# Folding survey drone with camera gimbal

**Who needs it**
Survey contractors and university mapping teams. One or two people drive to a site, unpack, and photograph it with a full-frame camera. They do their own upkeep.

**Flight**
- Carries 4 kg, gimbal and camera included
- Hovers for 30 minutes with that load, with 20% of the charge left
- Thrust at least 1.8 times the full take-off weight, for gusts
- Take-off mass at most 18 kg

**Camera**
- Full-frame mirrorless with 50 mm lens, up to 1.2 kg together
- Camera interfaces: 1/4-20 tripod thread, and an ISO 518 shoe 94 mm above the base
- Pans without end, tilts from 40° up to 120° down, and keeps the horizon level through 40° of roll either way
- Live picture on the ground

**In the field**
- Folded, with battery and camera fitted, it stands in a space of 700 x 600 x 700 mm (height last)
- One person makes it ready without tools in 5 minutes
- At least 100 mm between the ground and the level camera
- Survives landings at 3 g
- Dry weather, dust, up to 35 °C

**Power and safety**
- 44.4 V supply, charged on the six-cell chargers that crews own
- The battery can't go in the wrong way round
- Its live contacts are out of a finger's reach
- One action by hand cuts the power to all motors

**Making**
- 60 a year
- Parts and labour below 9,000 US dollars, camera excluded
- The maker is a small machine shop. It can't lay up carbon, and there is no budget for moulds.

# The design

## What 4 kg asks of each rotor

I budget 15.6 kg for the aircraft with its gimbal and camera, which take 2.4 kg of the payload: 15.3 kg of parts, and 0.3 kg for the cables. The other 1.6 kg makes 17.2 kg, and I size for that. It is 169 N, or 42 N a rotor in hover. The brief's factor of 1.8 asks for 76 N a rotor. A 3 g landing puts 506 N on the legs.

## Four large discs or eight small ones

Eight rotors could survive a dead motor. With the same disc area they would be 503 mm across, and with 55 mm between discs they would stand on a radius of 729 mm. That means longer arms, and twice the motors, controllers and locks to pay for. I take four 28-inch propellers on a radius of 542 mm. Neighbours are 766 mm apart, so their 711 mm discs clear by 55 mm. The price is that one dead motor brings the aircraft down. Its fall can kill, so the manual forbids flight over people. How much ground to keep clear around the flight path at each height and speed is still to be worked out before release, from the time of the fall, the wind and the push of the rotors that still turn.

I estimate 85 N for 2.7 N m at 3,700 rpm. Hover then needs 42.2 / 85 x 2.7 = 1.34 N m. A bought direct-drive motor gives 1.5 N m continuously and 3 N m at peak, so no gear is needed.

The camera needs the free view below, so the battery goes on top of the body.

## Arms that thrust pushes shut

Arms that fold sideways turn on upright pins, whose forks must take the whole thrust moment, and any play tilts the motor. I fold the arms down instead, on a level pin 9.5 mm below the arm's axis. Thrust then presses the end faces together above the pin. The moment is 85 N x 364 mm = 31 N m. Over about 25 mm between pin and contact this is 1.2 kN, or 32 MPa in the 5 mm pin, which is cut at two places.

A threaded sleeve locks the joint against loads from above. Five turns free it, and it slides back 32 mm in all. A latch would be quicker, but the thread takes up wear, and the shop can turn it.

The arm is a 30 x 27 mm carbon tube. At the socket's mouth it sees 85 N x 272 mm / 912 mm³ = 25 MPa. The blades fold on 8 mm steel bushes. Their screws tighten against the bush, so a wave washer alone sets the drag.

## Decks the shop can afford

Carbon plate would have to be bought in, ready cut. The cost aim decides for 2 mm 6061 sheet, laser-cut. It adds about 0.25 kg over carbon, which costs over half a minute of hover. The two decks stand 40 mm apart, and take an arm's 34 N m at its root as 34 / 0.042 = 810 N each. A laser can't hold a dowel fit, so the lower deck's dowel holes and slots are finished in one set-up on the mill: the hole places each hinge root, and the slot aims it.

## Fixed legs

Retracting legs would clear the picture, but they add two drives. I keep fixed legs of 20 x 17 mm carbon tube, splayed by 20°. At 3 g a strut carries 127 N, 151 mm out from its socket's mouth: 19 N m / 375 mm³ = 51 MPa, and twice that on one skid. The legs can come into the picture when the camera looks to the side.

## Three gimbal joints from one drawing

Geared servos have backlash, which shows in the picture. Each axis gets the same direct-drive motor of 0.3 N m, 0.75 N m at peak, in the same turned housing. Such a motor can't lift an unbalanced camera for long, so four slides set the balance: 10 mm either way at the pan slide, 20 mm either way up and down, 7.5 mm either way sideways, and 12 mm aft.

- **Tilt** turns 1.54 kg with the heaviest camera. 0.3 N m holds this 20 mm off balance.
- **Roll** turns 2.0 kg, which 0.3 N m holds 15 mm off.
- **Pan** turns about an upright axis, where weight matters only as the aircraft leans.

The camera overhangs the roll motor. About 2.4 N m over bearings 10.5 mm apart puts 230 N on the front one, and 700 N at 3 g, against a static rating of 1.25 kN.

Eight silicone dampers carry the gimbal in compression. If one tears, the plate settles on the pads below.

## Two packs in series

Crews own six-cell chargers, so I use two 22.2 V packs of 27 Ah. Packs of 22 Ah would hover for 28 minutes, and 25 Ah for a bare 30. The packs stand 84 mm tall, and the box keeps 6.5 mm above them for swelling. In parallel the bus would carry about 240 A at full thrust; in series it is 120 A. Each pack's lead passes a pull-out key rated at 150 A, and pulling either key breaks the circuit.

The battery slides in on two unlike rails. The thicker tongue reaches 5.5 mm above the hatch, and the plain rail's channel is 4.2 mm high, so a battery turned round won't enter. The live contacts lie recessed in the pack's sockets.

## Leads through moving joints

Arm leads pass 13.5 to 17 mm above the hinge pin and need up to 27 mm more length when the arm folds. Waves inside the tube give it. A slip ring with a video channel lets the camera pan without end. Looms then run through the hollow roll and tilt shafts, where stop pins keep them from winding up.

## Making sixty sets

Without moulds, the body's panels, the hood and the battery box are printed in PA12 with walls of mostly 2.5 mm. Lightly loaded plates are routed from phenolic laminate. Loaded blocks are milled or turned from 6061, with 7075 for hinges, propeller hubs, leg sockets and strut plugs. Inside corners get a cutter's radius. Tubes, blades, motors, controllers, packs, autopilot and radio are bought.

## Building and servicing

Hinge roots, leg sockets, panels and boards go on the lower deck, then the upper deck closes the body. The main leads are screwed down through its opening. Arms, legs and gimbal follow, then the autopilot, the hood and the hatch with the battery's rails. Legs come off by thumb screws. A broken arm tube is bonded in, so it takes its socket and motor pod with it.

## Check against the brief

**Flight.** The frame is sized for 4 kg; a loaded flight is to be tested. Thrust is 340 / 169 = 2.0 times the weight by estimate, to be tested. Take-off mass is 17.2 kg by budget, against 18 kg, and is to be weighed. Hover time isn't shown yet: four rotors take 1.34 N m x 273 rad/s = 366 W each, which is about 1.84 kW from the battery with losses and electronics, and 80% of 1,199 Wh lasts 31.3 minutes. That is only 4% to spare on an estimated power, and the thinner air at 35 °C asks for about 3% more. So the loaded flight must time the hover, and if it falls short, larger packs are needed.

**Camera.** The thread fits, the shoe bracket's foot lies 94 mm above the base, and 1.2 kg is within the motors' torque. Pan is endless and roll reaches 45° either way. Tilt runs from 45° up to 135° down, as long as the cage is set no more than 15 mm low; below that its bottom bar meets the yoke near 80°. A stop on the uprights that ends the slide at 15 mm down must still be added. The live picture is to be tested.

**Field.** Folded size is met at 590 x 506 x 634 mm. No tools are needed; the 5 minutes are to be tested. The level camera's mount clears the ground by 129 mm, and by 114 mm with the cage set 15 mm low. The 3 g landing is to be tested, above all on the printed skid tees. Dust and 35 °C are to be tested too: the gimbal motors have only a narrow gap as a seal.

**Power and safety.** Supply voltage is met at 2 x 22.2 = 44.4 V, and the one-way battery by a 5.1 mm thick tongue that can't enter the 4.2 mm channel. The live contacts lie 4 mm deep in 7.1 mm bores, too narrow for a finger. Pulling either key cuts the power to all motors, but seen from above their knobs stand only 64 mm from the nearest disc, out of safe reach while the rotors turn. The pilot can then stop them only by radio, through the autopilot; whether that will do is to be asked of the buyer. If not, a contactor worked by radio must be added to the battery's lead. Six-cell chargers suit the packs, which balance their own cells. Two adapter leads, each from the charger's plug to a docking plug, are to come with the aircraft, but aren't in the model yet. A 12 mm lip on the docking plug's case is to pass close over the socket. Turned round, it would meet the battery's tray before the contacts touch, so the poles couldn't be swapped.

**Cost.** Not costed: parts and labour must be priced against the 9,000 dollars before release. Four rotors, aluminium decks, shared gimbal parts and the absence of moulds serve it.

One more risk stays open. An arm's first bending mode is estimated near 50 Hz. Hover turns at 43 Hz and full thrust at 62 Hz, so the rotors pass through it. The shop balances each propeller with its hub before it goes on, and this needs a test. If the arms shake, stiffer tubes must lift the mode clear of 62 Hz.

design.py (build123d, millimetres) builds the pieces and their assembly, and ends with product, the parts list, where each made piece names the folder of its shop programs. Its other words: bodies: what moves as one, the first standing still; joins: how the copies of a body hold; joints: a tree, each at 0 in the pose drawn; stops: copies that meet at the end of a range; cables: drawn only; order: each copy with the way it comes from, and how far; show: about six seconds of the product at work; carries: the load of its use; yearly: how many are made in a year; spec: the ratings, loads, sizes and flows of such a product; drives: what moves each axis; tools: tool points with their payload; balances: it walks, flies, swims or balances. Part 1 of 4:

FILE: design.py
"""Folding survey quadcopter with a three-axis camera gimbal. The nose points to -y."""

from functools import cache
from math import acos, asin, atan2, cos, degrees, hypot, radians, sin, tan

from build123d import *


# ---- Centre body
BELLY_Z, DECK_T, DECK_GAP, PLATE_T = 466.5, 2, 40, 2.5
FLOOR_Z = BELLY_Z + DECK_T
CEILING_Z = FLOOR_Z + DECK_GAP
TOP_Z = CEILING_Z + DECK_T
ARM_Z = FLOOR_Z + DECK_GAP / 2
NOSE_X, NOSE_Y, SIDE_X, SIDE_Y, CORNER_R = 64.5, 137, 128, 80, 151
WALL = 2.5
NOSE_BOSSES = [(-77, -123.5), (0, -131.5), (77, -123.5)]
SIDE_BOSSES = [(122.5, -24), (122.5, 24)]
BELLY_SLOT, BELLY_SLOT_Y = (130, 14), -62
DECK_OPENING = (160, 124)
ANTENNAS = [(-60, -125), (60, -125), (63, 122)]
PAYLOAD_SOCKET = (46, 114)
BUTTON_D = 16

# ---- Avionics
BOARD_T, BOARD_LIFT = 1.6, 8
BOARD_Z = FLOOR_Z + BOARD_LIFT
BUS_BOARD, BUS_HOLES = (104, 78), [(x, y) for x in (-46, 46) for y in (-33, 33)]
BUS_PACK_PADS = [(x, -29) for x in (-36, -12, 12, 36)]
BUS_AUX = [(x, 32) for x in (-33, -11, 11, 33)]  # radio, power module, converter, power module
TERMINAL_W, TERMINAL_H, LUG_T, LUG_D, LUG_L, OUTLET_H = 10, 7, 1.5, 7.5, 20, 10
TERMINAL_PINS = [(4.435 * i, 4.435 * k) for i in (-1, 0, 1) for k in (-1, 0, 1) if i or k]  # REDCUBE WP-THRBU M5
ARM_PLUG_X, ARM_PLUG_Y, ARM_PIN_X = 36, 14, 38
MODULE_BOARD, MODULE_HOLES, MODULE_SPOTS = (62, 34), [(-26.5, -12.5), (26.5, 12.5)], [(-34, 73), (34, 73)]
MODULE_IN, MODULE_OUT = (-25.5, 5), (25.5, -5)
TRAY_SIZE, TRAY_T, TRAY_LIFT, ISOLATOR_H = (62, 106), 1.5, 25, 8
TRAY_POSTS = [(x, y) for x in (-25, 25) for y in (-47, 47)]
TRAY_Z = FLOOR_Z + TRAY_LIFT + ISOLATOR_H
PILOT_SIZE, PILOT_HOLES = (44, 84, 13), [(0, -34), (0, 34)]
RADIO_SIZE, RADIO_Y, CONVERTER_SIZE, CONVERTER_Y = (78, 28, 14), -88, (60, 28, 14), 112
UNIT_HOLES = [(-24, 0), (24, 0)]

# ---- Hood, battery and towers
HOOD_X, HOOD_Y, HOOD_H = 96, 89, 15.5
HATCH_Z = TOP_Z + HOOD_H
RAIL_Z, RAIL_H, RAIL_W, RAIL_X, RAIL_FRONT, RAIL_BACK = HATCH_Z + PLATE_T, 8.5, 14, 90, -88, 108
RAIL_LIP, RAIL_STEP, KEYED_STEP, RAIL_HOLES, RAIL_TAPER = 5, 4.2, 5.7, (-68, 0, 78), (3, 8)
RUNNER_X, RUNNER_W, RUNNER_L, RUNNER_HOLES, RUNNER_RAMP = 77.7, 10, 150, (-52, 0, 52), 1.5
BATTERY_TRAY_Z = RAIL_Z + RAIL_H
BATTERY_Z = BATTERY_TRAY_Z + PLATE_T
HORN_X, HORN_Y, TRAY_FRONT = (66, 106), 102, -91
LATCH_SPOT, THUMB_SCREW_L = (92.5, 100), 8
BOX_L, BOX_W, BOX_H = 220, 150, 94.5
HANDLE_SIZE, HANDLE_BAR, HANDLE_Z = (110, 35, 12), 10, 18
PACK_SIZE, PACK_X, PACK_PLAY, PACK_CAP = (98, 129, 84), (-47, 56.5), 1.5, (50, 6.5, 16)
PAD_T, PAD_Y, LINER_T = 8, 55, 1.5
BOX_WALL_X = sum(PACK_X) / 2
BOX_BOSS_D, BOX_BOSSES = 7.5, [(x, y) for x in (-104, BOX_WALL_X, 104) for y in (-70.5, 70.5)]
GAUGE_WINDOWS, GAUGE_Z, GAUGE_WINDOW = (-4, 8, 20), 88, (6, 5)
TOWER_X, TOWER_W, TOWER_FRONT, TOWER_BACK, TOWER_H = 39.5, 50, -133, -93, 42.5
TOWER_BOSSES = [(x, y) for x in (-19, 19) for y in (-127.5, -98.5)]
DOCK_W, DOCK_H, DOCK_L, DOCK_FLANGE, DOCK_PITCH, DOCK_BOSS_T = 32, 12, 24.5, 2.5, 39, 7.5
POLE_X, POLE_D, POLE_L, SIGNAL_PINS, DOCK_EARS = 9, 7, 12, [(x, z) for x in (-1.6, 1.6) for z in (-1.6, 1.6)], [(-20, 9), (20, 9)]
PLUG_BODY, TERMINAL_Y, LINK_W, LINK_T, LIGHT_LEAD_X = (30, 16, 9), -104.5, 10, 2, 18.5
DOCK_Y, DOCK_Z = TOWER_BACK + DOCK_FLANGE, BATTERY_Z + DOCK_H / 2
TERMINAL_Z = DOCK_Z - PLUG_BODY[2] / 2
KEY_Y, KNOB_D, KNOB_HEAD, KNOB_H = -120, 20, 27, 31
KEY_D, KEY_GRIP, KEY_STROKE = 12, 12, 9.5
SIGNAL_WAY_X, SIGNAL_WAY_Y = 6, -111
LIGHT_BAR = (44, 4, 6)
GNSS_X, GNSS_D, GNSS_H = 183, 77, 17.5
GNSS_HOLES = [(0, -22), (0, 22)]

# ---- Arms; x runs outward from the hinge's face
ARM_ANGLES = (225, 315, 45, 135)
ROTOR_R, HINGE_R = 542, 178
ROOT_W, ROOT_BACK, ROOT_FRONT = 44, -53, -19
ROOT_HOLES = [(x, y) for x in (-47, -34) for y in (-16.5, 16.5)]
ROOT_DOWELS, ROOT_DOWEL = [(-40.5, y) for y in (-16.5, 16.5)], (3, 8)
DOWEL_SLOT = (4, 3.05)  # in the lower deck, for each root's second dowel; it points at the first
BARREL_D, SHOULDER_X, SOCKET_D = 36, 20, 34
LOCK_D, LOCK_PITCH, LOCK_THREAD = 38, 1.5, (-16.6, -9)
PIN_D, PIN_L, PIN_Z, KNUCKLE_R, TONGUE_W, TONGUE_LEAD, TONGUE_SWEEP = 5, 22, -9.5, 5.5, 12, 0.4, (130, 100)
DRAG_D, DRAG_DEPTH, O_RING = 8.8, 1.05, 1.5
WIRE_WAY_D, WIRE_WAY_Z, BUSH_L = 13, 5, 6
SEAL_X, SEAL_GROOVE_D = -17.5, 35.6
SLEEVE_D, SLEEVE_X, SLEEVE_L, SLEEVE_THREAD = 40.5, -18.5, 45.5, (2.5, 12)
RING_D, RING_BORE, RING_L = 41.5, 38.5, 7
COLLAR_D, COLLAR_X, COLLAR_L, COLLAR_THREAD = 43, 59, 45, 12
SOCKET_END, THREAD_START, TUBE_PIN, TUBE_PIN_X = 92, 56, (3, 32), 82
ARM_TUBE_D, ARM_TUBE_WALL, ARM_TUBE_L, ARM_TUBE_X = 30, 1.5, 290, 32
LOCK_TRAVEL = COLLAR_X - SLEEVE_X - SLEEVE_L

# ---- Motor pods and propellers; origin where arm and motor axes cross
POD_D, POD_BOTTOM, POD_TOP, POD_WALL, POD_ROOF, POD_COVER_T = 77, -8, 17.5, 2.5, 3, 3
POD_SOCKET_D, POD_SHOULDER, POD_MOUTH, POD_BOLT_X = 34, -40, -85, -66
POD_TUBE_END = HINGE_R + ARM_TUBE_X + ARM_TUBE_L - ROTOR_R
POD_WINDOW_D, POD_COVER_PCD = 28, 67
PHASE_X = -26
ESC_D, ESC_H, ESC_HOLES = 56, 16, [(0, -21), (0, 21)]
MOTOR_D, MOTOR_H, MOTOR_PCD, PROP_PCD, PROP_BOSS_D = 87, 25, 36, 23, 10
HUB_L, HUB_W, HUB_T, HUB_BOSS_L, HUB_PLATE_T, PIVOT_X = 86, 28, 8.8, 33, 4, 30
BLADE_ROOT_T, BLADE_ROOT_W, SHIM_T, PROP_R = 6, 23.6, 0.5, 355.5
BLADE_BUSH_D, BLADE_BOLT_D, WAVE_GAP, NUT_POCKET = 8, 5.1, 0.7, (13, 5.5)
PROP_ANGLES = (90, 86, 90, 86)
BLADE_BUSH_L = WAVE_GAP + BLADE_ROOT_T + 2 * SHIM_T
HUB_H = HUB_T + BLADE_BUSH_L
# radius, leading edge, trailing edge, thickness, blade angle, camber in % of the chord; the pitch is 234 over the outer half.
# A rotor gives 85 N for 2.7 N m at 3700 rpm. Camber and twist are those of a catalogue 28 x 9.2 blade
BLADE_ROWS = [(44, 11, -11, 5.6, 0, 0), (58, 12, -14, 5, 5, 2), (72, 13, -23, 4.6, 11, 4), (87, 14, -40, 4.4, 16, 5), (130, 14, -37, 3.9, 15, 5),
              (180, 13.5, -34, 3.4, 11.7, 5), (266, 13, -28, 2.6, 8, 5), (337, 12, -23, 1.9, 6.3, 5), (PROP_R, 2, -21, 1.4, 6, 5)]

# ---- Legs; z runs up a strut from the skid's axis, x outward
SKID_X, SKID_Z, SKID_L, STRUT_Y, SPLAY = 276, 19, 500, 50, 20
LEG_TUBE_D, LEG_TUBE_WALL, STRUT_L, STRUT_START = 20, 1.5, 420, 29
STUB_L, PLUG_L, PLUG_BORE, PLUG_CORE = 14, 45, 13, 10
FOAM_D, FOAM_BORE, FOAM_L = 38, 19.5, 162
TEE_D, TEE_BORE, TEE_L, TEE_H, TEE_SLIT, TEE_SCREW = 26, 20.3, 28, 42, 2, (15.5, 16.5)
BRACE_Z, BRACE_H, BRACE_W, BRACE_SCREW_Y = 339, 10, 27, 34
LEG_SOCKET_D, LEG_SOCKET_L, LEG_PAD = 26, 22, (-19, 14, 28)
TEE_FLAT = 12.2
LEG_SOCKET_Z = STRUT_START + STRUT_L + STUB_L
LEG_HOLE_X, LEG_HOLE_Y, BLOCK_WEB, BLOCK_FOOT = (102, 120.5), 9.5, 9, 4

# ---- Payload rails and dampers
PAYLOAD_X, PAYLOAD_Z, PAYLOAD_D, PAYLOAD_L = 77.5, 433, 12, 254
HANGER_Y, HANGER_T, HANGER_W, HANGER_HOLE_X = 86, 6, 26, 7
POST_Y, POST_T, PAD_Z = 98, 8, 403
DAMPER_D, DAMPER_H, DAMPER_R, DAMPER_SPREAD = 17, 12.5, 94, 10.5
PLATE_Z = PAD_Z + PLATE_T + DAMPER_H

# ---- Gimbal
HEAD_D, HEAD_H, HEAD_BORE, HEAD_WEB = 53, 38, 39, 3
SLIP_HOLES, CONTROLLER_HOLES = [(-10, 0), (10, 0)], [(0, -13), (0, 13)]
HEAD_SPIGOT, HEAD_WAYS = 1.5, [(0, -14), (9, 11)]
JOINT_D, JOINT_L, JOINT_BORE, JOINT_PCD = 50, 25, 48, 44.5
JOINT_ROOM, JOINT_WEB, DRIVE_H = 5, 2.5, 20
JOINT_WEB_BORE = 20  # the web backs the outer ring of the motor's rear bearing and clears the inner one
DRIVE_BASE_PCD, DRIVE_BELL_PCD, DRIVE_BORE = 30, 20, 7
DRIVE_BEARING, DRIVE_BEARINGS, DRIVE_TUBE_D = (24, 15, 5), (0, 10.5), 26.5
JOINT_H = JOINT_ROOM + JOINT_WEB + DRIVE_H
ENCODER_D, ENCODER_BORE, ENCODER_T, ENCODER_HOLES, JOINT_PHASE = 37.5, 16, 1, [(-14, 0), (14, 0)], (0, 16)
ENCODER_PLUG, MAGNET_L, MAGNET_GAP = (0, 13.3), 5, 0.5
CAP_T, CAP_W, CAP_L, CAP_SCREW, CAP_WAY = 5, 28, 52, (33, 9), 44
PAN_Z = PLATE_Z - HEAD_H - JOINT_H
PAN_CLAMP_D, PAN_CLAMP_Z = 52, 336
PAN_SEAT_D, PAN_SEAT_DEPTH = 7, 1  # recesses for the clamp's screws
SLIDE_Z, SLIDE_T, SLIDE_W, SLIDE_FRONT, SLIDE_BACK, LAND = 335, 10, 36, -24, 83, 3.5
SLIDE_SCREWS, SLIDE_WAY = [(-8.5, 75), (8.5, 75)], (0, 77.5)
SLIDE_TRAVEL, SLIDE_STOP_X, SLIDE_STOP_W = 10, 8.5, 6
PAN_LEVER_Y, PAN_LEVER_L, LEVER_DROP = 6, 10, 2.2
GIMBAL_Z, TILT_Y, ARM_T, ARM_W = 204, -28, 15, 28
PAN_ARM_FRONT, PAN_ARM_KNEE, ROLL_BACK = 65, 262, 116
PAN_ARM_SCREWS = [(104.3, 233.2), (79.5, 325.5)]
COVER_T = 1.5
LOOM_WAY_D, LOOM_BUSH_L, PILOT_DEPTH = 7, (2.5, 10, 14, 6), 2.5
LOOM_RUN, LOOM_PLUG = [(0, 84, 313), (0, 108, 262)], (22, 7, 16)
ROLL_Y = ROLL_BACK - JOINT_H
YOKE_T, YOKE_LEFT, YOKE_CORNER, YOKE_SCREWS = 12, -113, 52, [(-76, 81), (-24, 82.5), (115.3, 10)]
CAGE_X, CAGE_Y, CAGE_BOTTOM, CAGE_TOP = 93, -20, 150, 260
UPRIGHT_W, UPRIGHT_T, BAR_W, BOTTOM_BAR_T, TOP_BAR_T = 13, 7, 14, 9, 6
CLAMP_X, CLAMP_T, CLAMP_W, CLAMP_L, CLAMP_BOSS_D = 97, 9.5, 21, 64, 27
CAGE_LEVER_X, CAGE_SCREW_X = CAGE_X - LEVER_DROP, 90
CAGE_LEVER = (4, 16, 15, 11)  # thread, length, hub and reach; the wing is short enough to pass motor, yoke and camera
YOKE_RIGHT = CLAMP_X + JOINT_H
PIVOT_FLANGE, PIVOT_COLLAR, BEARING_SEAT = 5, 2, 14.99
ROLL_PIN, ROLL_PIN_R, TILT_PIN, TILT_PIN_R, PIN_PRESS = (4, 30), 33, (3, 14), 17.5, 0.02
CAMERA_PLATE_W, CAMERA_PLATE_T, CAMERA_PLATE_FRONT, CAMERA_PLATE_BACK, CAMERA_PAD_T = 40, 3, -38, 46, 1
KEEL_W, KEEL_T, SADDLE_DEPTH, SIDE_SHIFT, TRIPOD_Y, TRIPOD_SHIFT, TRIPOD_SEAT = 24, 5, 4, 7.5, 10, 12, -1
CAMERA_Z = CAGE_BOTTOM + CAMERA_PLATE_T + CAMERA_PAD_T
LENS_Z, LENS_D, LENS_MOUNT, LENS_FRONT, SHOE_Z = 191, 67, -44, -118, 248
SHOE_PLATE_T = 2.5
BAR_POCKET_X, BAR_FLOOR, SENSOR_HOLES = 57, 2, [(-12, 0), (12, 0)]
CAMERA_RIGHT, CAMERA_PLUG, CAMERA_PORTS = 49, (7, 6, 11), {"Camera plug": (2, 16, 2.4, 8.2), "Video plug": (11, 16, 2.3, 5.8)}  # y, z and size of each socket

PITCH = {2: 0.4, 2.5: 0.45, 3: 0.5, 4: 0.7, 5: 0.8}
CLEAR = {2: 2.4, 2.5: 2.9, 3: 3.4, 4: 4.5, 5: 5.5}
LEAD_IN = 0.5
PILOT, SMALL_PILOT = 2.3, 1.7  # for 2.9 and 2.2 tapping screws in PA12
DOWEL_FIT = 0.02
UP, DOWN, LEFT, RIGHT, FORE, AFT = (0, 0, 1), (0, 0, -1), (-1, 0, 0), (1, 0, 0), (0, -1, 0), (0, 1, 0)
ON_FACE, UNDER_FACE = (Align.CENTER, Align.CENTER, Align.MIN), (Align.CENTER, Align.CENTER, Align.MAX)
CUT = Mode.SUBTRACT


# ---- Places and common features

def at(point, way=UP):
    """A place whose z points along way: out of the work, for a hole or a screw."""
    return Location(Plane(origin=point, z_dir=way))


def level(z, points, way=UP):
    return [at((x, y, z), way) for x, y in points]


def swung(x, y, angle):
    return x * cos(radians(angle)) - y * sin(radians(angle)), x * sin(radians(angle)) + y * cos(radians(angle))


def ring(pcd, count=4, start=45):
    return [swung(pcd / 2, 0, start + 360 * k / count) for k in range(count)]


def both_sides(points):
    return [(s * x, s * y) for s in (1, -1) for x, y in points]


def shifted(points, dx, dy):
    return [(x + dx, y + dy) for x, y in points]


def mirrored(half):
    """A closed outline from its right half."""
    return half + [(-x, y) for x, y in reversed(half)]


def outline(points, plane=Plane.XY, radius=0):
    with BuildSketch(plane) as drawn:
        Polygon(*points, align=None)
        if radius:
            fillet(drawn.vertices(), radius)
    return drawn.sketch


def block(x, y, z, mode=Mode.ADD):
    with Locations((min(x), min(y), min(z))):
        Box(abs(x[1] - x[0]), abs(y[1] - y[0]), abs(z[1] - z[0]), align=(Align.MIN,) * 3, mode=mode)


def boss(places, d, height):
    with Locations(*places):
        Cylinder(d / 2, height, align=ON_FACE)


def drill(places, d, depth):
    with Locations(*places):
        Cylinder(d / 2, depth, align=UNDER_FACE, mode=CUT)


def seat(places, d, depth):
    """A bore that takes a tube, boss or bearing, with its lead-in."""
    drill(places, d, depth)
    with Locations(*places):
        Cone(d / 2, d / 2 + LEAD_IN, LEAD_IN, align=UNDER_FACE, mode=CUT)


def tap(places, m, depth):
    """A blind tapped hole, drilled two pitches deeper than its thread."""
    drill(places, m, depth)
    drill(places, m - PITCH[m], depth + 2 * PITCH[m])


def sink(places, m, depth):
    """A clearance hole for an ISO 10642 head."""
    drill(places, CLEAR[m], depth)
    with Locations(*places):
        Cone(CLEAR[m] / 2, 1.12 * m, 1.12 * m - CLEAR[m] / 2, align=UNDER_FACE, mode=CUT)


ROOT_SPOTS, DOWEL_SPOTS = ([swung(HINGE_R + x, y, a) for a in ARM_ANGLES for x, y in holes] for holes in (ROOT_HOLES, ROOT_DOWELS))
DOWEL_HOLE_SPOTS, DOWEL_SLOT_SPOTS = DOWEL_SPOTS[::2], DOWEL_SPOTS[1::2]
HOOD_SPOTS, BRACKET_SPOTS = (both_sides([(x, -STRUT_Y), (x, STRUT_Y)]) for x in LEG_HOLE_X)
LEG_HOLES = [(x, s * LEG_HOLE_Y) for x in LEG_HOLE_X for s in (-1, 1)]
LEG_SPOTS = both_sides(shifted(LEG_HOLES, 0, -STRUT_Y) + shifted(LEG_HOLES, 0, STRUT_Y))
HANGER_SPOTS = both_sides([(PAYLOAD_X + s * HANGER_HOLE_X, t * HANGER_Y) for s in (-1, 1) for t in (-1, 1)])
PANEL_SPOTS = both_sides(NOSE_BOSSES) + both_sides(SIDE_BOSSES)
TOWER_SPOTS = [p for s in (-1, 1) for p in shifted(TOWER_BOSSES, s * TOWER_X, 0)]
LEAD_SPOTS = [p for s in (-1, 1) for p in shifted([(-POLE_X, TERMINAL_Y), (-POLE_X, KEY_Y), (SIGNAL_WAY_X, SIGNAL_WAY_Y)], s * TOWER_X, 0)]
BOARD_SPOTS = BUS_HOLES + [p for x, y in MODULE_SPOTS for p in shifted(MODULE_HOLES, x, y)]
UNIT_SPOTS = shifted(UNIT_HOLES, 0, RADIO_Y) + shifted(UNIT_HOLES, 0, CONVERTER_Y)
SOCKET_SPOTS = shifted([(0, -8.5), (0, 8.5)], *PAYLOAD_SOCKET)
RAIL_SPOTS = [(s * (RAIL_X + RAIL_LIP / 2), y) for s in (-1, 1) for y in RAIL_HOLES]
RUNNER_SPOTS = [(s * RUNNER_X, y) for s in (-1, 1) for y in RUNNER_HOLES]
LATCH_SPOTS = [(s * LATCH_SPOT[0], LATCH_SPOT[1]) for s in (-1, 1)]
EAR_SPOTS = [p for s in (-1, 1) for p in shifted(DOCK_EARS, s * TOWER_X, DOCK_Y)]
DAMPER_SPOTS = [swung(DAMPER_R, s * DAMPER_SPREAD, a) for a in ARM_ANGLES for s in (-1, 1)]
FLANK = tan(radians(30))  # 60 degree dovetails


# ---- Centre body

def deck_outline():
    inner, outer = swung(CORNER_R, -ROOT_W / 2, -45), swung(CORNER_R, ROOT_W / 2, -45)
    quarter = [(NOSE_X, -NOSE_Y), inner, outer, (SIDE_X, -SIDE_Y)]
    return mirrored(quarter + [(x, -y) for x, y in reversed(quarter)])


def make_lower_deck():
    with BuildPart() as deck:
        with BuildSketch():
            Polygon(*deck_outline(), align=None)
            with Locations((0, BELLY_SLOT_Y)):
                SlotOverall(*BELLY_SLOT, mode=CUT)
            with Locations(PAYLOAD_SOCKET):
                RectangleRounded(7.4, 11.4, 2.1, mode=CUT)  # XT30 panel socket
            for spot, angle in zip(DOWEL_SLOT_SPOTS, ARM_ANGLES):  # a hole places each hinge root, and a slot aims it
                with Locations(spot):
                    SlotOverall(*DOWEL_SLOT, rotation=angle + 90, mode=CUT)
        extrude(amount=DECK_T)
        drill(level(DECK_T, ROOT_SPOTS + LEG_SPOTS), CLEAR[4], DECK_T)
        drill(level(DECK_T, HANGER_SPOTS + PANEL_SPOTS + BOARD_SPOTS + TRAY_POSTS + UNIT_SPOTS), CLEAR[3], DECK_T)
        drill(level(DECK_T, SOCKET_SPOTS), CLEAR[2], DECK_T)
        drill(level(DECK_T, DOWEL_HOLE_SPOTS), ROOT_DOWEL[0] + DOWEL_FIT, DECK_T)
        drill(level(DECK_T, ANTENNAS), 6.5, DECK_T)  # SMA bulkhead
    return deck.part


def make_upper_deck():
    with BuildPart() as deck:
        with BuildSketch():
            Polygon(*deck_outline(), align=None)
            RectangleRounded(*DECK_OPENING, 15, mode=CUT)
        extrude(amount=DECK_T)
        drill(level(DECK_T, LEAD_SPOTS), WIRE_WAY_D, DECK_T)  # under each tower a bush for minus, one for plus and one for the signal leads
        drill(level(DECK_T, ROOT_SPOTS + HOOD_SPOTS + BRACKET_SPOTS), CLEAR[4], DECK_T)
        drill(level(DECK_T, PANEL_SPOTS + TOWER_SPOTS), CLEAR[3], DECK_T)
    return deck.part


def panel_outline(way, bosses):
    """The stretch of wall between two hinge roots, with its screw bosses."""
    with BuildSketch() as wall:
        rim = Polygon(*deck_outline(), align=None)
        offset(rim, -WALL, kind=Kind.INTERSECTION, mode=CUT)
        with Locations(*bosses):
            Circle(4.2)
        with PolarLocations(CORNER_R, 4, 45):
            Rectangle(80, ROOT_W + 0.6, mode=CUT)
    return wall.faces().sort_by(Axis((0, 0, 0), way))[-1]


def make_end_panel(nose):
    with BuildPart() as panel:
        extrude(panel_outline(FORE, NOSE_BOSSES), DECK_GAP, dir=UP)
        drill(level(DECK_GAP, NOSE_BOSSES) + level(0, NOSE_BOSSES, DOWN), PILOT, 9)
        block((-13, 13), (-NOSE_Y + WALL, -NOSE_Y + 12), (9.5, DECK_GAP - 9.5), CUT)  # room for the button's nut
        for s in (-1, 1):  # finger joint at each corner
            block((s * (NOSE_X - 3), s * (NOSE_X + 2)), (-NOSE_Y, -NOSE_Y + 0.7), (13, 27), CUT)
        if nose:
            drill([at((0, -NOSE_Y, DECK_GAP / 2), FORE)], BUTTON_D + 0.3, WALL)
        else:
            for x in (-44, -36, -28, -20, 20, 28, 36, 44):  # air outlet
                block((x - 1.5, x + 1.5), (-NOSE_Y, -NOSE_Y + WALL), (10, 30), CUT)
    return panel.part


def make_nose_panel():
    return make_end_panel(True)


def make_tail_panel():
    return make_end_panel(False)


def make_side_panel():
    with BuildPart() as panel:
        extrude(panel_outline(RIGHT, SIDE_BOSSES), DECK_GAP, dir=UP)
        drill(level(DECK_GAP, SIDE_BOSSES) + level(0, SIDE_BOSSES, DOWN), PILOT, 9.5)
    return panel.part


def make_hood():
    with BuildPart() as hood:
        with BuildSketch():
            RectangleRounded(2 * HOOD_X, 2 * HOOD_Y, 6)
            with Locations(*[(x - 3 * x / abs(x), y) for x, y in HOOD_SPOTS]):
                SlotCenterToCenter(6, 10)
            RectangleRounded(2 * (HOOD_X - WALL), 2 * (HOOD_Y - WALL), 3.5, mode=CUT)
        extrude(amount=HOOD_H)
        drill(level(HOOD_H, HOOD_SPOTS), CLEAR[4], HOOD_H)
        drill([at((s * HOOD_X, 0, 7), (s, 0, 0)) for s in (-1, 1)], 6, WALL)  # receiver leads
    return hood.part


def make_hatch():
    with BuildPart() as hatch:
        with BuildSketch() as plan:
            RectangleRounded(2 * HOOD_X + 2, 2 * HOOD_Y + 2, 6)
            with Locations(*[(x - 3 * x / abs(x), y) for x, y in HOOD_SPOTS]):
                SlotCenterToCenter(6, 10)
            fillet([v for v in plan.vertices() if abs(abs(v.X) - HOOD_X - 1) < 0.01 and abs(v.Y) < HOOD_Y - 10], 2.5)
        extrude(amount=PLATE_T)
        drill(level(PLATE_T, HOOD_SPOTS), CLEAR[4], PLATE_T)
        sink(level(0, RAIL_SPOTS, DOWN), 3, PLATE_T)
    return hatch.part


def make_receiver_bracket():
    root, reach = LEG_HOLE_X[0] + 6 - GNSS_X, STRUT_Y + 6
    with BuildPart() as bracket:
        with BuildSketch():
            Polygon((root, -reach), (SIDE_X - GNSS_X, -reach), (0, -GNSS_D / 2), (0, GNSS_D / 2), (SIDE_X - GNSS_X, reach), (root, reach), align=None)
            Circle(GNSS_D / 2)
        extrude(amount=PLATE_T)
        drill(level(PLATE_T, shifted(BRACKET_SPOTS[:2], -GNSS_X, 0)), CLEAR[4], PLATE_T)
        drill(level(PLATE_T, shifted(SIDE_BOSSES, -GNSS_X, 0)), CLEAR[3], PLATE_T)
        sink(level(0, GNSS_HOLES, DOWN), 3, PLATE_T)
    return bracket.part


def make_avionics_tray():
    with BuildPart() as tray:
        with BuildSketch():
            RectangleRounded(*TRAY_SIZE, 6)
            RectangleRounded(30, 46, 8, mode=CUT)
        extrude(amount=TRAY_T)
        drill(level(TRAY_T, TRAY_POSTS + PILOT_HOLES), CLEAR[3], TRAY_T)
    return tray.part


def bare_board(size, holes):
    with BuildPart() as board:
        with BuildSketch():
            RectangleRounded(*size, 3)
        extrude(amount=BOARD_T)
        drill(level(BOARD_T, holes), 3.2, BOARD_T)
    return board.part


def make_distribution_board():
    with BuildPart() as board:
        add(bare_board(BUS_BOARD, BUS_HOLES))
        drill(level(BOARD_T, BUS_PACK_PADS), 5.3, BOARD_T)  # under the M5 terminals
        drill(level(BOARD_T, [p for x, y in BUS_PACK_PADS for p in shifted(TERMINAL_PINS, x, y)]), 1.85, BOARD_T)
        drill(level(BOARD_T, both_sides([(ARM_PIN_X, s * ARM_PLUG_Y + t * 3.6) for s in (-1, 1) for t in (-1, 1)])), 2.7, BOARD_T)  # XT60 pins
    return board.part


def make_power_module():
    return bare_board(MODULE_BOARD, MODULE_HOLES)


# ---- Battery

def tapered(x, y, z, side, end, taper=RAIL_TAPER):
    """Cuts the corner at x, y off a bar, as a lead-in; side and end point into the metal."""
    extrude(outline([(x, y), (x + side * taper[0], y), (x, y + end * taper[1])], Plane.XY.offset(z[0])), z[1] - z[0], dir=UP, mode=CUT)


def make_rail(side, step):
    """The lip faces the centre line, and the mouth at the rear is flared."""
    inner, wall = -side * RAIL_W / 2, side * (RAIL_LIP - RAIL_W / 2)
    with BuildPart() as rail:
        block((-RAIL_W / 2, RAIL_W / 2), (RAIL_FRONT, RAIL_BACK), (0, RAIL_H))
        block((inner, wall), (RAIL_FRONT, RAIL_BACK), (0, step), CUT)
        tapered(inner, RAIL_BACK, (step, RAIL_H), side, -1)
        tapered(wall, RAIL_BACK, (0, step), side, -1, (2, 4))
        drill(level(RAIL_H, [(side * RAIL_LIP / 2, y) for y in RAIL_HOLES]), 3, RAIL_H)
        drill(level(RAIL_H, [(side * (LATCH_SPOT[0] - RAIL_X), LATCH_SPOT[1])]), 4, RAIL_H)
    return rail.part


def make_battery_rail():
    return make_rail(-1, RAIL_STEP)


def make_keyed_rail():
    return make_rail(1, KEYED_STEP)


def make_runner(side, step):
    """The tongue runs out in a nose, tapered and ramped, that finds the rail from 3 mm aside."""
    face, tip, front, top = side * RUNNER_W / 2, side * (RUNNER_W / 2 + RAIL_LIP), -RUNNER_L / 2, step - 0.2
    nose = front - RAIL_TAPER[1]
    with BuildPart() as runner:
        block((-face, face), (front, -front), (top, RAIL_H))
        block((-face, tip), (nose, -front), (0.4, top))
        tapered(face, front, (top, RAIL_H), -side, 1)
        tapered(tip, nose, (0.4, top), -side, 1)
        extrude(outline([(nose, top), (nose + RUNNER_RAMP, top), (nose, top - RUNNER_RAMP)], Plane.YZ), RAIL_W, both=True, mode=CUT)
        drill(level(RAIL_H, [(0, y) for y in RUNNER_HOLES]), 3, RAIL_H)
    return runner.part


def make_battery_runner():
    return make_runner(-1, RAIL_STEP)


def make_keyed_runner():
    """Its tongue is too thick for the left rail, so the battery can't go in turned round"""
    return make_runner(1, KEYED_STEP)


def make_battery_tray():
    """The battery's floor. Two ears at the rear carry the thumb screws, clear of the box."""
    (inner, outer), (x, y), side, back = HORN_X, LATCH_SPOT, BOX_L / 2, BOX_W / 2
    half = [(inner, TRAY_FRONT), (inner + 10, -HORN_Y), (outer, -HORN_Y), (outer, -back - 5), (side, -back - 1), (side, back + 1),
            (x + 9, back + 10), (x + 9, y + 10), (x - 11, y + 10), (x - 22, back + 1)]
    with BuildPart() as tray:
        extrude(outline(mirrored(half), radius=3), PLATE_T, dir=UP)
        sink(level(PLATE_T, RUNNER_SPOTS), 3, PLATE_T)
        drill(level(PLATE_T, BOX_BOSSES + EAR_SPOTS), CLEAR[3], PLATE_T)
        drill(level(PLATE_T, LATCH_SPOTS), CLEAR[4], PLATE_T)
    return tray.part


def rib(wall, edge, plane, height=BOX_H - 1):
    """A rib from a wall of the box toward a pack, with a long lead-in at its foot."""
    extrude(outline([(wall, 0), (edge, 16), (edge, height), (wall, height)], plane), 1, both=True)


def make_battery_box():
    """Open below: it is lowered over the packs once they and their sockets are on the tray. The packs have 1.5 mm all round, and 6.5 above to swell into."""
    left, front, roof = -BOX_L / 2, -BOX_W / 2, BOX_H - WALL
    pack_left, pack_end = PACK_X[0] - PACK_SIZE[0] / 2 - PACK_PLAY, PACK_SIZE[1] / 2 + PACK_PLAY
    length, reach, height = HANDLE_SIZE
    with BuildPart() as box:
        Box(BOX_L, BOX_W, BOX_H, align=ON_FACE)
        chamfer(box.edges().filter_by(Axis.Z), 1.5)
        block((left + WALL, -left - WALL), (front + WALL, -front - WALL), (0, roof), CUT)
        for y in (-52, 52):
            rib(left + 1, pack_left, Plane.XZ.offset(y))
        for x in (-85, -10, 18, 92):
            for s in (-1, 1):
                rib(s * (front + 1), -s * pack_end, Plane.YZ.offset(x))
        extrude(outline(shifted(mirrored([(0.6, 0), (WALL / 2, 4), (WALL / 2, roof + 1)]), BOX_WALL_X, 0), Plane.XZ), -front - 1, both=True)  # wall between the packs
        boss(level(0, BOX_BOSSES), BOX_BOSS_D, 16)
        drill(level(0, BOX_BOSSES, DOWN), PILOT, 12)
        # left end: grip pocket, stepped corner, gauge windows, cooling louvres and the lug of the carrying strap
        block((left + 1, left + 12), (-40, 62), (48, 68))
        block((left, left + 10), (-38, 60), (50, 66), CUT)
        block((left, left + 1.5), (front, front + 22), (47, 66), CUT)
        for y in GAUGE_WINDOWS:
            block((left, left + WALL), (y - GAUGE_WINDOW[0] / 2, y + GAUGE_WINDOW[0] / 2), (GAUGE_Z - GAUGE_WINDOW[1] / 2, GAUGE_Z + GAUGE_WINDOW[1] / 2), CUT)
        block((left + 1, left + 5), (-42, 42), (0, 23))
        extrude(outline([(-40, 0), (40, 0), (40, 15), (34, 21), (-34, 21), (-40, 15)], Plane.YZ.offset(left)), 3, dir=RIGHT, mode=CUT)
        for y in (-30, -18, -6, 6, 18, 30):
            block((left, left + 5), (y - 1.5, y + 1.5), (4, 17), CUT)
        block((left, left + 8), (-front - 2, -front + 13), (42, 62))
        drill([at((left + 4, -front + 7, 62))], 4, 20)
        for s in (-1, 1):  # the docking sockets look out here
            block((s * TOWER_X - DOCK_W / 2 - 0.5, s * TOWER_X + DOCK_W / 2 + 0.5), (front, front + WALL), (0, DOCK_H + 0.5), CUT)
        with BuildSketch(Plane.XY.offset(HANDLE_Z)):  # handle, midway between the rails
            with Locations((0, -front)):
                RectangleRounded(length, 2 * reach, 16)
                RectangleRounded(length - 2 * HANDLE_BAR, 2 * (reach - HANDLE_BAR), 6, mode=CUT)
            Rectangle(BOX_L, BOX_W - 2, mode=CUT)
        extrude(amount=height)
    return box.part


def make_battery_pad():
    """A foam strip on each end of a pack, squeezed from 8 to 6.5"""
    with BuildPart() as pad:
        with BuildSketch():
            RectangleRounded(70, 16, 3)
        extrude(amount=PAD_T)
    return pad.part


def make_battery_liner():
    """Holds a pack by stretch-release tape, and keeps it off the screw heads in the tray"""
    with BuildPart() as liner:
        with BuildSketch():
            RectangleRounded(PACK_SIZE[0] - 2, PACK_SIZE[1] - 2, 5)
        extrude(amount=LINER_T)
    return liner.part


def make_tower():
    half, dock = TOWER_W / 2, DOCK_Z - TOP_Z
    with BuildPart() as tower:
        block((-half, half), (TOWER_FRONT, TOWER_BACK), (0, TOWER_H))
        chamfer(tower.edges().filter_by(Axis.Z), 1)
        block((WALL - half, half - WALL), (TOWER_FRONT + WALL, TOWER_BACK - 5), (0, TOWER_H - 2), CUT)
        boss(level(0, TOWER_BOSSES), 7.5, 12)
        drill(level(0, TOWER_BOSSES, DOWN), PILOT, 9)
        block((WALL - half, half - WALL), (TOWER_FRONT + 1, TOWER_FRONT + 5), (TOWER_H - 9, TOWER_H))
        block((-LIGHT_BAR[0] / 2 - 0.2, LIGHT_BAR[0] / 2 + 0.2), (TOWER_FRONT, TOWER_FRONT + 3), (TOWER_H - LIGHT_BAR[2], TOWER_H), CUT)
        drill([at((LIGHT_LEAD_X, TOWER_FRONT + 3, TOWER_H - 4), FORE)], 3, 3)  # the light's lead
        drill([at((0, KEY_Y, TOWER_H))], 14.3, 2)
        block((-PLUG_BODY[0] / 2 - 0.3, PLUG_BODY[0] / 2 + 0.3), (TOWER_BACK - 5, TOWER_BACK), (dock - PLUG_BODY[2] / 2 - 0.3, dock + PLUG_BODY[2] / 2 + 0.3), CUT)
        for x in (-DOCK_PITCH / 2, DOCK_PITCH / 2):
            block((x - 3, x + 3), (TOWER_BACK - DOCK_BOSS_T, TOWER_BACK), (dock - 3, TOWER_H))
            drill([at((x, TOWER_BACK, dock), AFT)], SMALL_PILOT, DOCK_BOSS_T)
    return tower.part


def make_key_link():
    """A copper bar of 20 mm2 from the docking plug's plus terminal to the key's socket"""
    span = TERMINAL_Y - KEY_Y
    with BuildPart() as link:
        with BuildSketch():
            SlotCenterToCenter(span, LINK_W, rotation=90)
        extrude(amount=LINK_T)
        drill(level(LINK_T, both_sides([(0, span / 2)])), CLEAR[4], LINK_T)
    return link.part


def make_key_knob():
    stem, head = KNOB_D / 2, KNOB_HEAD / 2
    with BuildPart() as knob:
        revolve(outline([(0, 0), (stem - 0.5, 0), (stem, 0.5), (stem, KNOB_H - 13), (head, KNOB_H - 8), (head, KNOB_H - 5),
                         (stem + 0.5, KNOB_H - 1), (stem - 2, KNOB_H), (0, KNOB_H)], Plane.XZ), Axis.Z)
        seat(level(0, [(0, 0)], DOWN), KEY_D + 0.3, KEY_GRIP)
    return knob.part


# ---- Arms

def along_x(profile):
    return outline([(x, r) for r, x in profile])


def knuckle_outline(way):
    """One half of the hinge from the side: the face above the pin, the eye, and the 45 degree stop below it."""
    with BuildSketch(Plane.XZ) as side:
        Polygon((0, 40), (0, PIN_Z), (way * 9, PIN_Z - 9), (way * 9, -40), (way * 120, -40), (way * 120, 40), align=None)
        with Locations((0, PIN_Z)):
            Circle(KNUCKLE_R)
        fillet([v for v in side.vertices() if abs((Vector(v) - Vector(0, PIN_Z)).length - KNUCKLE_R) < 0.01 and abs(v.Y - PIN_Z) > 1], 2.1)
    return side.sketch


def root_profile():
    """Behind the lock's thread, its relief holds the O-ring."""
    r, crest, groove, (start, end) = BARREL_D / 2, LOCK_D / 2, SEAL_GROOVE_D / 2, LOCK_THREAD
    return [(13, ROOT_BACK), (30, ROOT_BACK), (30, ROOT_FRONT), (groove, ROOT_FRONT), (groove, start), (crest, start), (crest, end + r - crest), (r, end),
            (r, KNUCKLE_R + 0.5), (0, KNUCKLE_R + 0.5), (0, -16), (13, -16)]


def make_hinge_root():
    with BuildPart() as root:
        revolve(along_x(root_profile()), Axis.X)
        block((ROOT_BACK, 10), (-ROOT_W / 2, ROOT_W / 2), (-DECK_GAP / 2, DECK_GAP / 2), Mode.INTERSECT)
        extrude(knuckle_outline(-1), 30, both=True, mode=Mode.INTERSECT)
        block((-KNUCKLE_R - 0.3, 10), (-TONGUE_W / 2 - 0.1, TONGUE_W / 2 + 0.1), (-20, WIRE_WAY_Z), CUT)
        drill([at((10, 0, WIRE_WAY_Z), RIGHT)], WIRE_WAY_D, 30)
        drill([at((0, 20, PIN_Z), AFT)], PIN_D - PIN_PRESS, 40)  # the pin is pressed in
        drill([at((0, s * 20, PIN_Z), (0, s, 0)) for s in (-1, 1)], 6, 20 - PIN_L / 2)  # guides the pin, and stops the press's drift with the pin flush
        tap(level(DECK_GAP / 2, ROOT_HOLES) + level(-DECK_GAP / 2, ROOT_HOLES, DOWN), 4, 9.5)
        drill(level(-DECK_GAP / 2, ROOT_DOWELS, DOWN), ROOT_DOWEL[0] - PIN_PRESS, ROOT_DOWEL[1] - DECK_T)
    return root.part


def socket_profile():
    """The lock sleeve pulls on the 45 degree shoulder; the thread is the collar's."""
    head, r, bore = BARREL_D / 2, SOCKET_D / 2, ARM_TUBE_D / 2 + 0.05
    return [(0, -KNUCKLE_R - 0.5), (head, -KNUCKLE_R - 0.5), (head, SHOULDER_X), (r, SHOULDER_X + head - r), (r, THREAD_START - 3), (r - 1.1, THREAD_START - 3), (r - 1.1, THREAD_START),
            (r, THREAD_START), (r, SOCKET_END - 1), (r - 1, SOCKET_END), (bore + 0.4, SOCKET_END), (bore, SOCKET_END - 0.4), (bore, ARM_TUBE_X), (13, ARM_TUBE_X), (13, 14), (0, 14)]


def make_arm_socket():
    with BuildPart() as socket:
        revolve(along_x(socket_profile()), Axis.X)
        extrude(knuckle_outline(1), 30, both=True, mode=Mode.INTERSECT)
        drill([at((0, s * 20, PIN_Z), (0, s, 0)) for s in (-1, 1)], 2 * KNUCKLE_R + 4, 20 - TONGUE_W / 2)  # room for the root's cheeks
        drill([at((0, 20, PIN_Z), AFT)], PIN_D + 0.05, 40)
        drill([at((0, s * TONGUE_W / 2, PIN_Z), (0, s, 0)) for s in (-1, 1)], DRAG_D, DRAG_DEPTH)  # seats of the drag rings
        for s in (-1, 1):  # lead-in of the tongue
            corner = [(KNUCKLE_R - TONGUE_LEAD, s * TONGUE_W / 2), (KNUCKLE_R + 0.1, s * TONGUE_W / 2), (KNUCKLE_R + 0.1, s * (TONGUE_W / 2 - TONGUE_LEAD - 0.1))]
            revolve(outline(corner, Plane(Pos(0, 0, PIN_Z) * Rot(0, TONGUE_SWEEP[0], 0))), Axis((0, 0, PIN_Z), AFT), TONGUE_SWEEP[1], mode=CUT)
        drill([at((TUBE_PIN_X, 20, 0), AFT)], TUBE_PIN[0] - PIN_PRESS, 40)  # parallel to the hinge: its pin sets the motor upright and keeps the tube in
        drill([at((-10, 0, WIRE_WAY_Z), LEFT)], WIRE_WAY_D, 30)
    return socket.part


def sleeve_profile():
    """A union nut: five turns on the root's thread draw the socket's shoulder in, and the hinge's faces together. Its mouth closes over the O-ring."""
    r, fit, crest, lip, (start, end) = SLEEVE_D / 2, RING_BORE / 2 - 0.03, LOCK_D / 2, SOCKET_D / 2 + 0.1, SLEEVE_THREAD
    mouth, bore, cone = crest + 0.05, crest - LOCK_PITCH / 2, SHOULDER_X - SLEEVE_X + BARREL_D / 2
    grips = [p for z in (14, 20, 26, 32) for p in ((r, z), (r - 0.5, z), (r - 0.5, z + 2), (r, z + 2))]
    return [(mouth + 0.3, 0), (r - 0.3, 0), (r, 0.3), *grips, (r, SLEEVE_L - RING_L), (fit, SLEEVE_L - RING_L), (fit, SLEEVE_L - 0.4), (fit - 0.25, SLEEVE_L),
            (lip + 0.3, SLEEVE_L), (lip, SLEEVE_L - 0.3), (lip, cone - lip), (bore, cone - bore), (bore, end), (crest, end), (crest, start), (mouth, start), (mouth, 0.3)]


def make_lock_sleeve():
    with BuildPart() as sleeve:
        revolve(outline(sleeve_profile(), Plane.XZ), Axis.Z)
    return sleeve.part


def tube_profile(d, bore, length, outer=0.5, inner=0.3):
    r, b = d / 2, bore / 2
    return [(b + inner, 0), (r - outer, 0), (r, outer), (r, length - outer), (r - outer, length), (b + inner, length), (b, length - inner), (b, inner)]


def red_ring_profile():
    return tube_profile(RING_D, RING_BORE, RING_L, 0.7)


def make_red_ring():
    with BuildPart() as band:
        revolve(outline(red_ring_profile(), Plane.XZ), Axis.Z)
    return band.part


def collar_profile():
    """Stops the sleeve, and covers the tube's pin."""
    r, bore, stop = COLLAR_D / 2, ARM_TUBE_D / 2 + 0.15, SOCKET_END - COLLAR_X
    return [(SOCKET_D / 2, 0), (r - 2, 0), (r, 2), (r, COLLAR_L - 5), (r - 3.5, COLLAR_L), (bore + 0.4, COLLAR_L), (bore, COLLAR_L - 0.4), (bore, stop),
            (r - 2, stop), (r - 2, COLLAR_THREAD), (SOCKET_D / 2, COLLAR_THREAD)]


def make_collar():
    with BuildPart() as collar:
        revolve(outline(collar_profile(), Plane.XZ), Axis.Z)
    return collar.part


def make_motor_pod():
    inside, roof, flat = POD_D / 2 - POD_WALL, POD_TOP - POD_ROOF, POD_SOCKET_D / 2 - 0.4
    with BuildPart() as pod:
        with BuildSketch(Plane.XY.offset(POD_BOTTOM)) as plan:
            Circle(POD_D / 2)
            Rectangle(-POD_SHOULDER, POD_SOCKET_D + 2, align=(Align.MAX, Align.CENTER))
            fillet(plan.vertices().filter_by_position(Axis.X, POD_SHOULDER + 1, -1), 5.2)
        extrude(amount=POD_TOP - POD_BOTTOM)
        boss([at((POD_SHOULDER, 0, 0), LEFT)], POD_SOCKET_D, POD_SHOULDER - POD_MOUTH)
        with BuildSketch(Plane.XY.offset(POD_BOTTOM)) as room:
            Circle(inside)
            with Locations(*ring(POD_COVER_PCD)):
                Circle(4, mode=CUT)
            fillet([v for v in room.vertices() if abs(v.Y) > 10 and Vector(v).length > inside - 0.01], 4.2)
        extrude(amount=roof - POD_BOTTOM, mode=CUT)
        seat([at((POD_MOUTH, 0, 0), LEFT)], ARM_TUBE_D + 0.1, POD_TUBE_END - POD_MOUTH)
        drill([at((POD_MOUTH, 0, WIRE_WAY_Z), LEFT)], WIRE_WAY_D, -POD_MOUTH - 32)  # wire way
        drill(level(POD_TOP, ring(MOTOR_PCD)), CLEAR[4], POD_ROOF)
        drill(level(POD_TOP, [(0, 0)]), 20, POD_ROOF)
        drill(level(POD_TOP, ring(-2 * PHASE_X, 4, 0)), 13, POD_ROOF)  # cooling air and phase leads
        tap(level(POD_BOTTOM, ring(POD_COVER_PCD), DOWN), 3, 6.5)
        drill([at((POD_BOLT_X, 20, 0), AFT)], 3.2, 40)
        drill([at((POD_BOLT_X, s * 20, 0), (0, s, 0)) for s in (-1, 1)], 7, 20 - flat)
    return pod.part


def make_pod_cover():
    with BuildPart() as cover:
        with BuildSketch():
            Circle(POD_D / 2)
            Circle(POD_WINDOW_D / 2, mode=CUT)
        extrude(amount=POD_COVER_T)
        sink(level(0, ring(POD_COVER_PCD) + ESC_HOLES, DOWN), 3, POD_COVER_T)
    return cover.part


def make_propeller_hub():
    with BuildPart() as hub:
        with BuildSketch():
            RectangleRounded(HUB_L - 4, HUB_W, 10)
        extrude(amount=HUB_T)
        block((-HUB_BOSS_L / 2, HUB_BOSS_L / 2), (-HUB_W / 2, HUB_W / 2), (HUB_T, HUB_H))
        seat(level(0, [(0, 0)], DOWN), PROP_BOSS_D + 0.05, HUB_H)
        drill(level(HUB_H, ring(PROP_PCD)), CLEAR[3], HUB_H)
        drill(level(HUB_T, both_sides([(PIVOT_X, 0)])), BLADE_BOLT_D, HUB_T)
        drill(level(0, both_sides([(PIVOT_X, 0)]), DOWN), *NUT_POCKET)
    return hub.part


def blade_bush_profile():
    return tube_profile(BLADE_BUSH_D - 0.04, BLADE_BOLT_D, BLADE_BUSH_L, 0.3, 0.1)

def make_blade_bush():
    """The blade swings on it, and screw and lock nut are drawn tight against it. A wave washer, pressed to half its height, sets the blade's drag"""
    with BuildPart() as bush:
        revolve(outline(blade_bush_profile(), Plane.XZ), Axis.Z)
    return bush.part


def make_hub_plate():
    with BuildPart() as plate:
        with BuildSketch():
            RectangleRounded(HUB_L, HUB_W, 10)
        extrude(amount=HUB_PLATE_T)
        sink(level(HUB_PLATE_T, ring(PROP_PCD)), 3, HUB_PLATE_T)
        sink(level(HUB_PLATE_T, [(-PIVOT_X, 0), (PIVOT_X, 0)]), 5, HUB_PLATE_T)
    return plate.part


# ---- Legs

LEG = Pos(SKID_X, 0, SKID_Z) * Rot(0, -SPLAY, 0)


def make_leg_socket():
    """Origin: the floor of the bore. The pad's top lies against the deck."""
    world = (LEG * Pos(0, 0, LEG_SOCKET_Z)).inverse()
    thumb = at((LEG_SOCKET_D / 2, 0, -STUB_L / 2), RIGHT)
    with BuildPart() as socket:
        block(LEG_PAD[:2], (-LEG_PAD[2] / 2, LEG_PAD[2] / 2), (0, 30))
        fillet(socket.edges().filter_by(Axis.Z), 4)
        split(bisect_by=Plane(world * Pos(0, 0, BELLY_Z)), keep=Keep.BOTTOM)
        boss([at((0, 0, 0), DOWN)], LEG_SOCKET_D, LEG_SOCKET_L)
        seat([at((0, 0, -LEG_SOCKET_L), DOWN)], LEG_TUBE_D + 0.05, LEG_SOCKET_L)
        tap([world * p for p in level(BELLY_Z, LEG_HOLES)], 4, 7.1)
        drill([thumb], 4.2, 5)
        drill([thumb], 9, 0.8)
    return socket.part


def make_leg_block():
    """Stands between the decks over a leg socket, and turns the strut's bending into push and pull along both decks"""
    length = (LEG_HOLE_X[0] - BLOCK_WEB / 2, LEG_HOLE_X[1] + BLOCK_WEB / 2)
    with BuildPart() as post:
        block(length, (-LEG_PAD[2] / 2, LEG_PAD[2] / 2), (0, BLOCK_FOOT))
        block(length, (-BLOCK_WEB / 2, BLOCK_WEB / 2), (0, DECK_GAP))
        drill(level(BLOCK_FOOT, LEG_HOLES), CLEAR[4], BLOCK_FOOT)
        tap(level(DECK_GAP, [(x, 0) for x in LEG_HOLE_X]), 4, 11.5)
    return post.part


def plug_profile():
    r, fit = LEG_TUBE_D / 2, LEG_TUBE_D / 2 - LEG_TUBE_WALL - 0.06
    return [(0, -STUB_L), (r - 0.6, -STUB_L), (r, 0.6 - STUB_L), (r, 0), (fit, 0), (fit, PLUG_L - 0.6), (fit - 0.6, PLUG_L), (PLUG_BORE / 2, PLUG_L), (PLUG_BORE / 2, PLUG_CORE), (0, PLUG_CORE)]


def make_strut_plug():
    """Bonded into each end of a strut, to take the thumb screw above and the tee's screws below. It is solid where the tube ends"""
    with BuildPart() as plug:
        revolve(outline(plug_profile(), Plane.XZ), Axis.Z)
        drill([at((LEG_TUBE_D / 2, 0, -STUB_L / 2), RIGHT)], 4, LEG_TUBE_D)
    return plug.part


def make_skid_tee():
    y, z = TEE_SCREW
    with BuildPart() as tee:
        Cylinder(TEE_D / 2 - 0.5, TEE_L, rotation=(90, 0, 0))
        Cylinder(TEE_D / 2, TEE_H, align=ON_FACE)
        extrude(outline(mirrored([(TEE_L / 2 - 1, 4), (y + 4.5, z - 5), (y + 4.5, z + 4), (TEE_D / 2 - 3, z + 16)]), Plane.YZ, 2), 5.5, both=True)
        Cylinder(LEG_TUBE_D / 2, 60, rotation=(90, 0, 0), mode=CUT)  # the screws draw both bores shut
        seat([at((0, 0, TEE_H))], TEE_BORE, TEE_H - STRUT_START + STUB_L)
        block((-TEE_SLIT / 2, TEE_SLIT / 2), (-30, 30), (0, TEE_H), CUT)
        drill([at((6, s * y, z), RIGHT) for s in (-1, 1)], CLEAR[3], 12)
        pins = [at((s * TEE_D / 2, 0, STRUT_START - STUB_L / 2), (s, 0, 0)) for s in (-1, 1)]  # two screws into the strut's plug
        drill(pins, 8.4, TEE_D / 2 - TEE_FLAT)
        drill(pins, 4.3, 5)
    return tee.part


def make_brace_half():
    half = BRACE_W / 2
    with BuildPart() as brace:
        with BuildSketch():
            RectangleRounded(BRACE_W, 2 * STRUT_Y + BRACE_W, 6)
            with Locations((0.4, 0)):
                Rectangle(BRACE_W, 4 * STRUT_Y, align=(Align.MAX, Align.CENTER), mode=CUT)
            with Locations((0, -STRUT_Y), (0, STRUT_Y)):
                Circle(LEG_TUBE_D / 2, mode=CUT)
            RectangleRounded(BRACE_W - 8, 2 * BRACE_SCREW_Y - 12, 4.2, mode=CUT)
        extrude(amount=BRACE_H / 2, both=True)
        drill([at((half, -BRACE_SCREW_Y, 0), RIGHT)], 3, half)
        drill([at((half, BRACE_SCREW_Y, 0), RIGHT)], CLEAR[3], half)
        drill([at((half, BRACE_SCREW_Y, 0), RIGHT)], 6, 4)
    return brace.part


def make_skid_sleeve():
    with BuildPart() as sleeve:
        Cylinder(FOAM_D / 2, FOAM_L, align=ON_FACE)
        Cylinder(FOAM_BORE / 2, FOAM_L, align=ON_FACE, mode=CUT)
    return sleeve.part


# ---- Payload rails and dampers; origin on the rail's axis

def make_rail_hanger():
    top = BELLY_Z - PAYLOAD_Z
    with BuildPart() as hanger:
        with BuildSketch(Plane.XZ):
            Polygon(*mirrored([(9.5, 0), (9.5, 15), (HANGER_W / 2, top - 7), (HANGER_W / 2, top)]), align=None)
            Circle(9.5)
            with Locations((0, 17)):
                Circle(4.5, mode=CUT)
        extrude(amount=HANGER_T / 2, both=True)
        seat([at((0, s * HANGER_T / 2, 0), (0, s, 0)) for s in (-1, 1)], PAYLOAD_D + 0.05, HANGER_T)
        tap(level(top, [(-HANGER_HOLE_X, 0), (HANGER_HOLE_X, 0)]), 3, 7)
    return hanger.part


def make_damper_hanger():
    foot = PAD_Z + PLATE_T - PAYLOAD_Z
    with BuildPart() as hanger:
        with BuildSketch(Plane.XZ) as side:
            Circle(9)
            Polygon(*mirrored([(5, foot), (5, 14.5)]), align=None)
            fillet([v for v in side.vertices() if abs(abs(v.X) - 5) < 0.01 and abs(v.Y) < 9], 3.2)
            Rectangle(1.5, 15, align=(Align.CENTER, Align.MIN), mode=CUT)
        extrude(amount=POST_T / 2, both=True)
        seat([at((0, s * POST_T / 2, 0), (0, s, 0)) for s in (-1, 1)], PAYLOAD_D, POST_T)
        tap([at((0, 0, foot), DOWN)], 4, 9)
        drill([at((5, 0, 11), RIGHT)], 3, 10)
        drill([at((5, 0, 11), RIGHT)], CLEAR[3], 5)
    return hanger.part


def make_damper_pad():
    """Origin under the post. Two of the four lie turned over."""
    seats = shifted([swung(DAMPER_R, s * DAMPER_SPREAD, 45) for s in (-1, 1)], -PAYLOAD_X, -POST_Y)
    with BuildPart() as pad:
        with BuildSketch():
            Polygon(*seats, (0, 0), align=None)
            offset(amount=9.5)
        extrude(amount=PLATE_T)
        drill(level(PLATE_T, [(0, 0)]), CLEAR[4], PLATE_T)
        drill(level(PLATE_T, seats), CLEAR[3], PLATE_T)
    return pad.part


def make_gimbal_plate():
    tip, ear = DAMPER_R + 6, DAMPER_SPREAD + 8
    arm = [(30, -22), (DAMPER_R - 20, -11), (DAMPER_R - 8, -ear), (tip, -ear), (tip, ear), (DAMPER_R - 8, ear), (DAMPER_R - 20, 11), (30, 22)]
    with BuildPart() as plate:
        extrude(outline([swung(x, y, a) for a in (45, 135, 225, 315) for x, y in arm], radius=5), PLATE_T, dir=UP)
        drill(level(PLATE_T, DAMPER_SPOTS + ring(JOINT_PCD) + CONTROLLER_HOLES), CLEAR[3], PLATE_T)
        drill(level(PLATE_T, [(0, 0)]), WIRE_WAY_D, PLATE_T)
    return plate.part


# ---- Gimbal

def head_profile():
    r, bore = HEAD_D / 2, HEAD_BORE / 2
    seams = [p for z in (3, 20) for p in ((r, z), (r - 0.6, z), (r - 0.6, z + 2), (r, z + 2))]
    spigot = [(bore - 1.8, 0), (bore - 1.8, -HEAD_SPIGOT), (bore - 0.33, -HEAD_SPIGOT), (bore - 0.03, 0.3 - HEAD_SPIGOT), (bore - 0.03, 0)]  # centres the pan housing
    return [(6.5, 0), *spigot, (r - 1.5, 0), (r, 1.5), *seams, (r, HEAD_H - 0.5), (r - 0.5, HEAD_H), (bore + 0.5, HEAD_H), (bore, HEAD_H - 0.5), (bore, HEAD_WEB), (6.5, HEAD_WEB)]


def make_gimbal_head():
    with BuildPart() as head:
        revolve(outline(head_profile(), Plane.XZ), Axis.Z)
        drill(level(HEAD_H, ring(JOINT_PCD)), CLEAR[3], HEAD_H)
        drill(level(HEAD_WEB, SLIP_HOLES), 2, HEAD_WEB)
        drill(level(HEAD_WEB, HEAD_WAYS), 7, HEAD_WEB)  # the pan motor's leads
    return head.part


def housing_profile():
    r, bore, room, floor = JOINT_D / 2, JOINT_BORE / 2, HEAD_BORE / 2, JOINT_ROOM + JOINT_WEB
    return [(room + 0.3, 0), (r - 0.3, 0), (r, 0.3), (r, JOINT_L - 0.3), (r - 0.3, JOINT_L), (bore + 0.3, JOINT_L), (bore, JOINT_L - 0.3), (bore, floor),
            (JOINT_WEB_BORE / 2, floor), (JOINT_WEB_BORE / 2, JOINT_ROOM), (room, JOINT_ROOM), (room, 0.3)]


def make_joint_housing():
    """One housing serves pan, roll and tilt: the encoder lies behind its web, the motor in front."""
    with BuildPart() as housing:
        revolve(outline(housing_profile(), Plane.XZ), Axis.Z)
        drill(level(0, ring(JOINT_PCD), DOWN), 3, JOINT_ROOM + JOINT_WEB)
        sink(level(JOINT_ROOM, ring(DRIVE_BASE_PCD), DOWN), 3, JOINT_WEB)
        drill(level(JOINT_ROOM, ENCODER_HOLES, DOWN), 2, JOINT_WEB)
        drill(level(JOINT_ROOM, [JOINT_PHASE], DOWN), 5, JOINT_WEB)
    return housing.part


def make_encoder_board():
    with BuildPart() as board:
        with BuildSketch():
            Circle(ENCODER_D / 2)
            Circle(ENCODER_BORE / 2, mode=CUT)
            with Locations((JOINT_PHASE[0], -JOINT_PHASE[1] - 1.5)):
                Circle(4.5, mode=CUT)  # the phase leads pass here
        extrude(amount=ENCODER_T)
        drill(level(ENCODER_T, ENCODER_HOLES), 2.2, ENCODER_T)
    return board.part
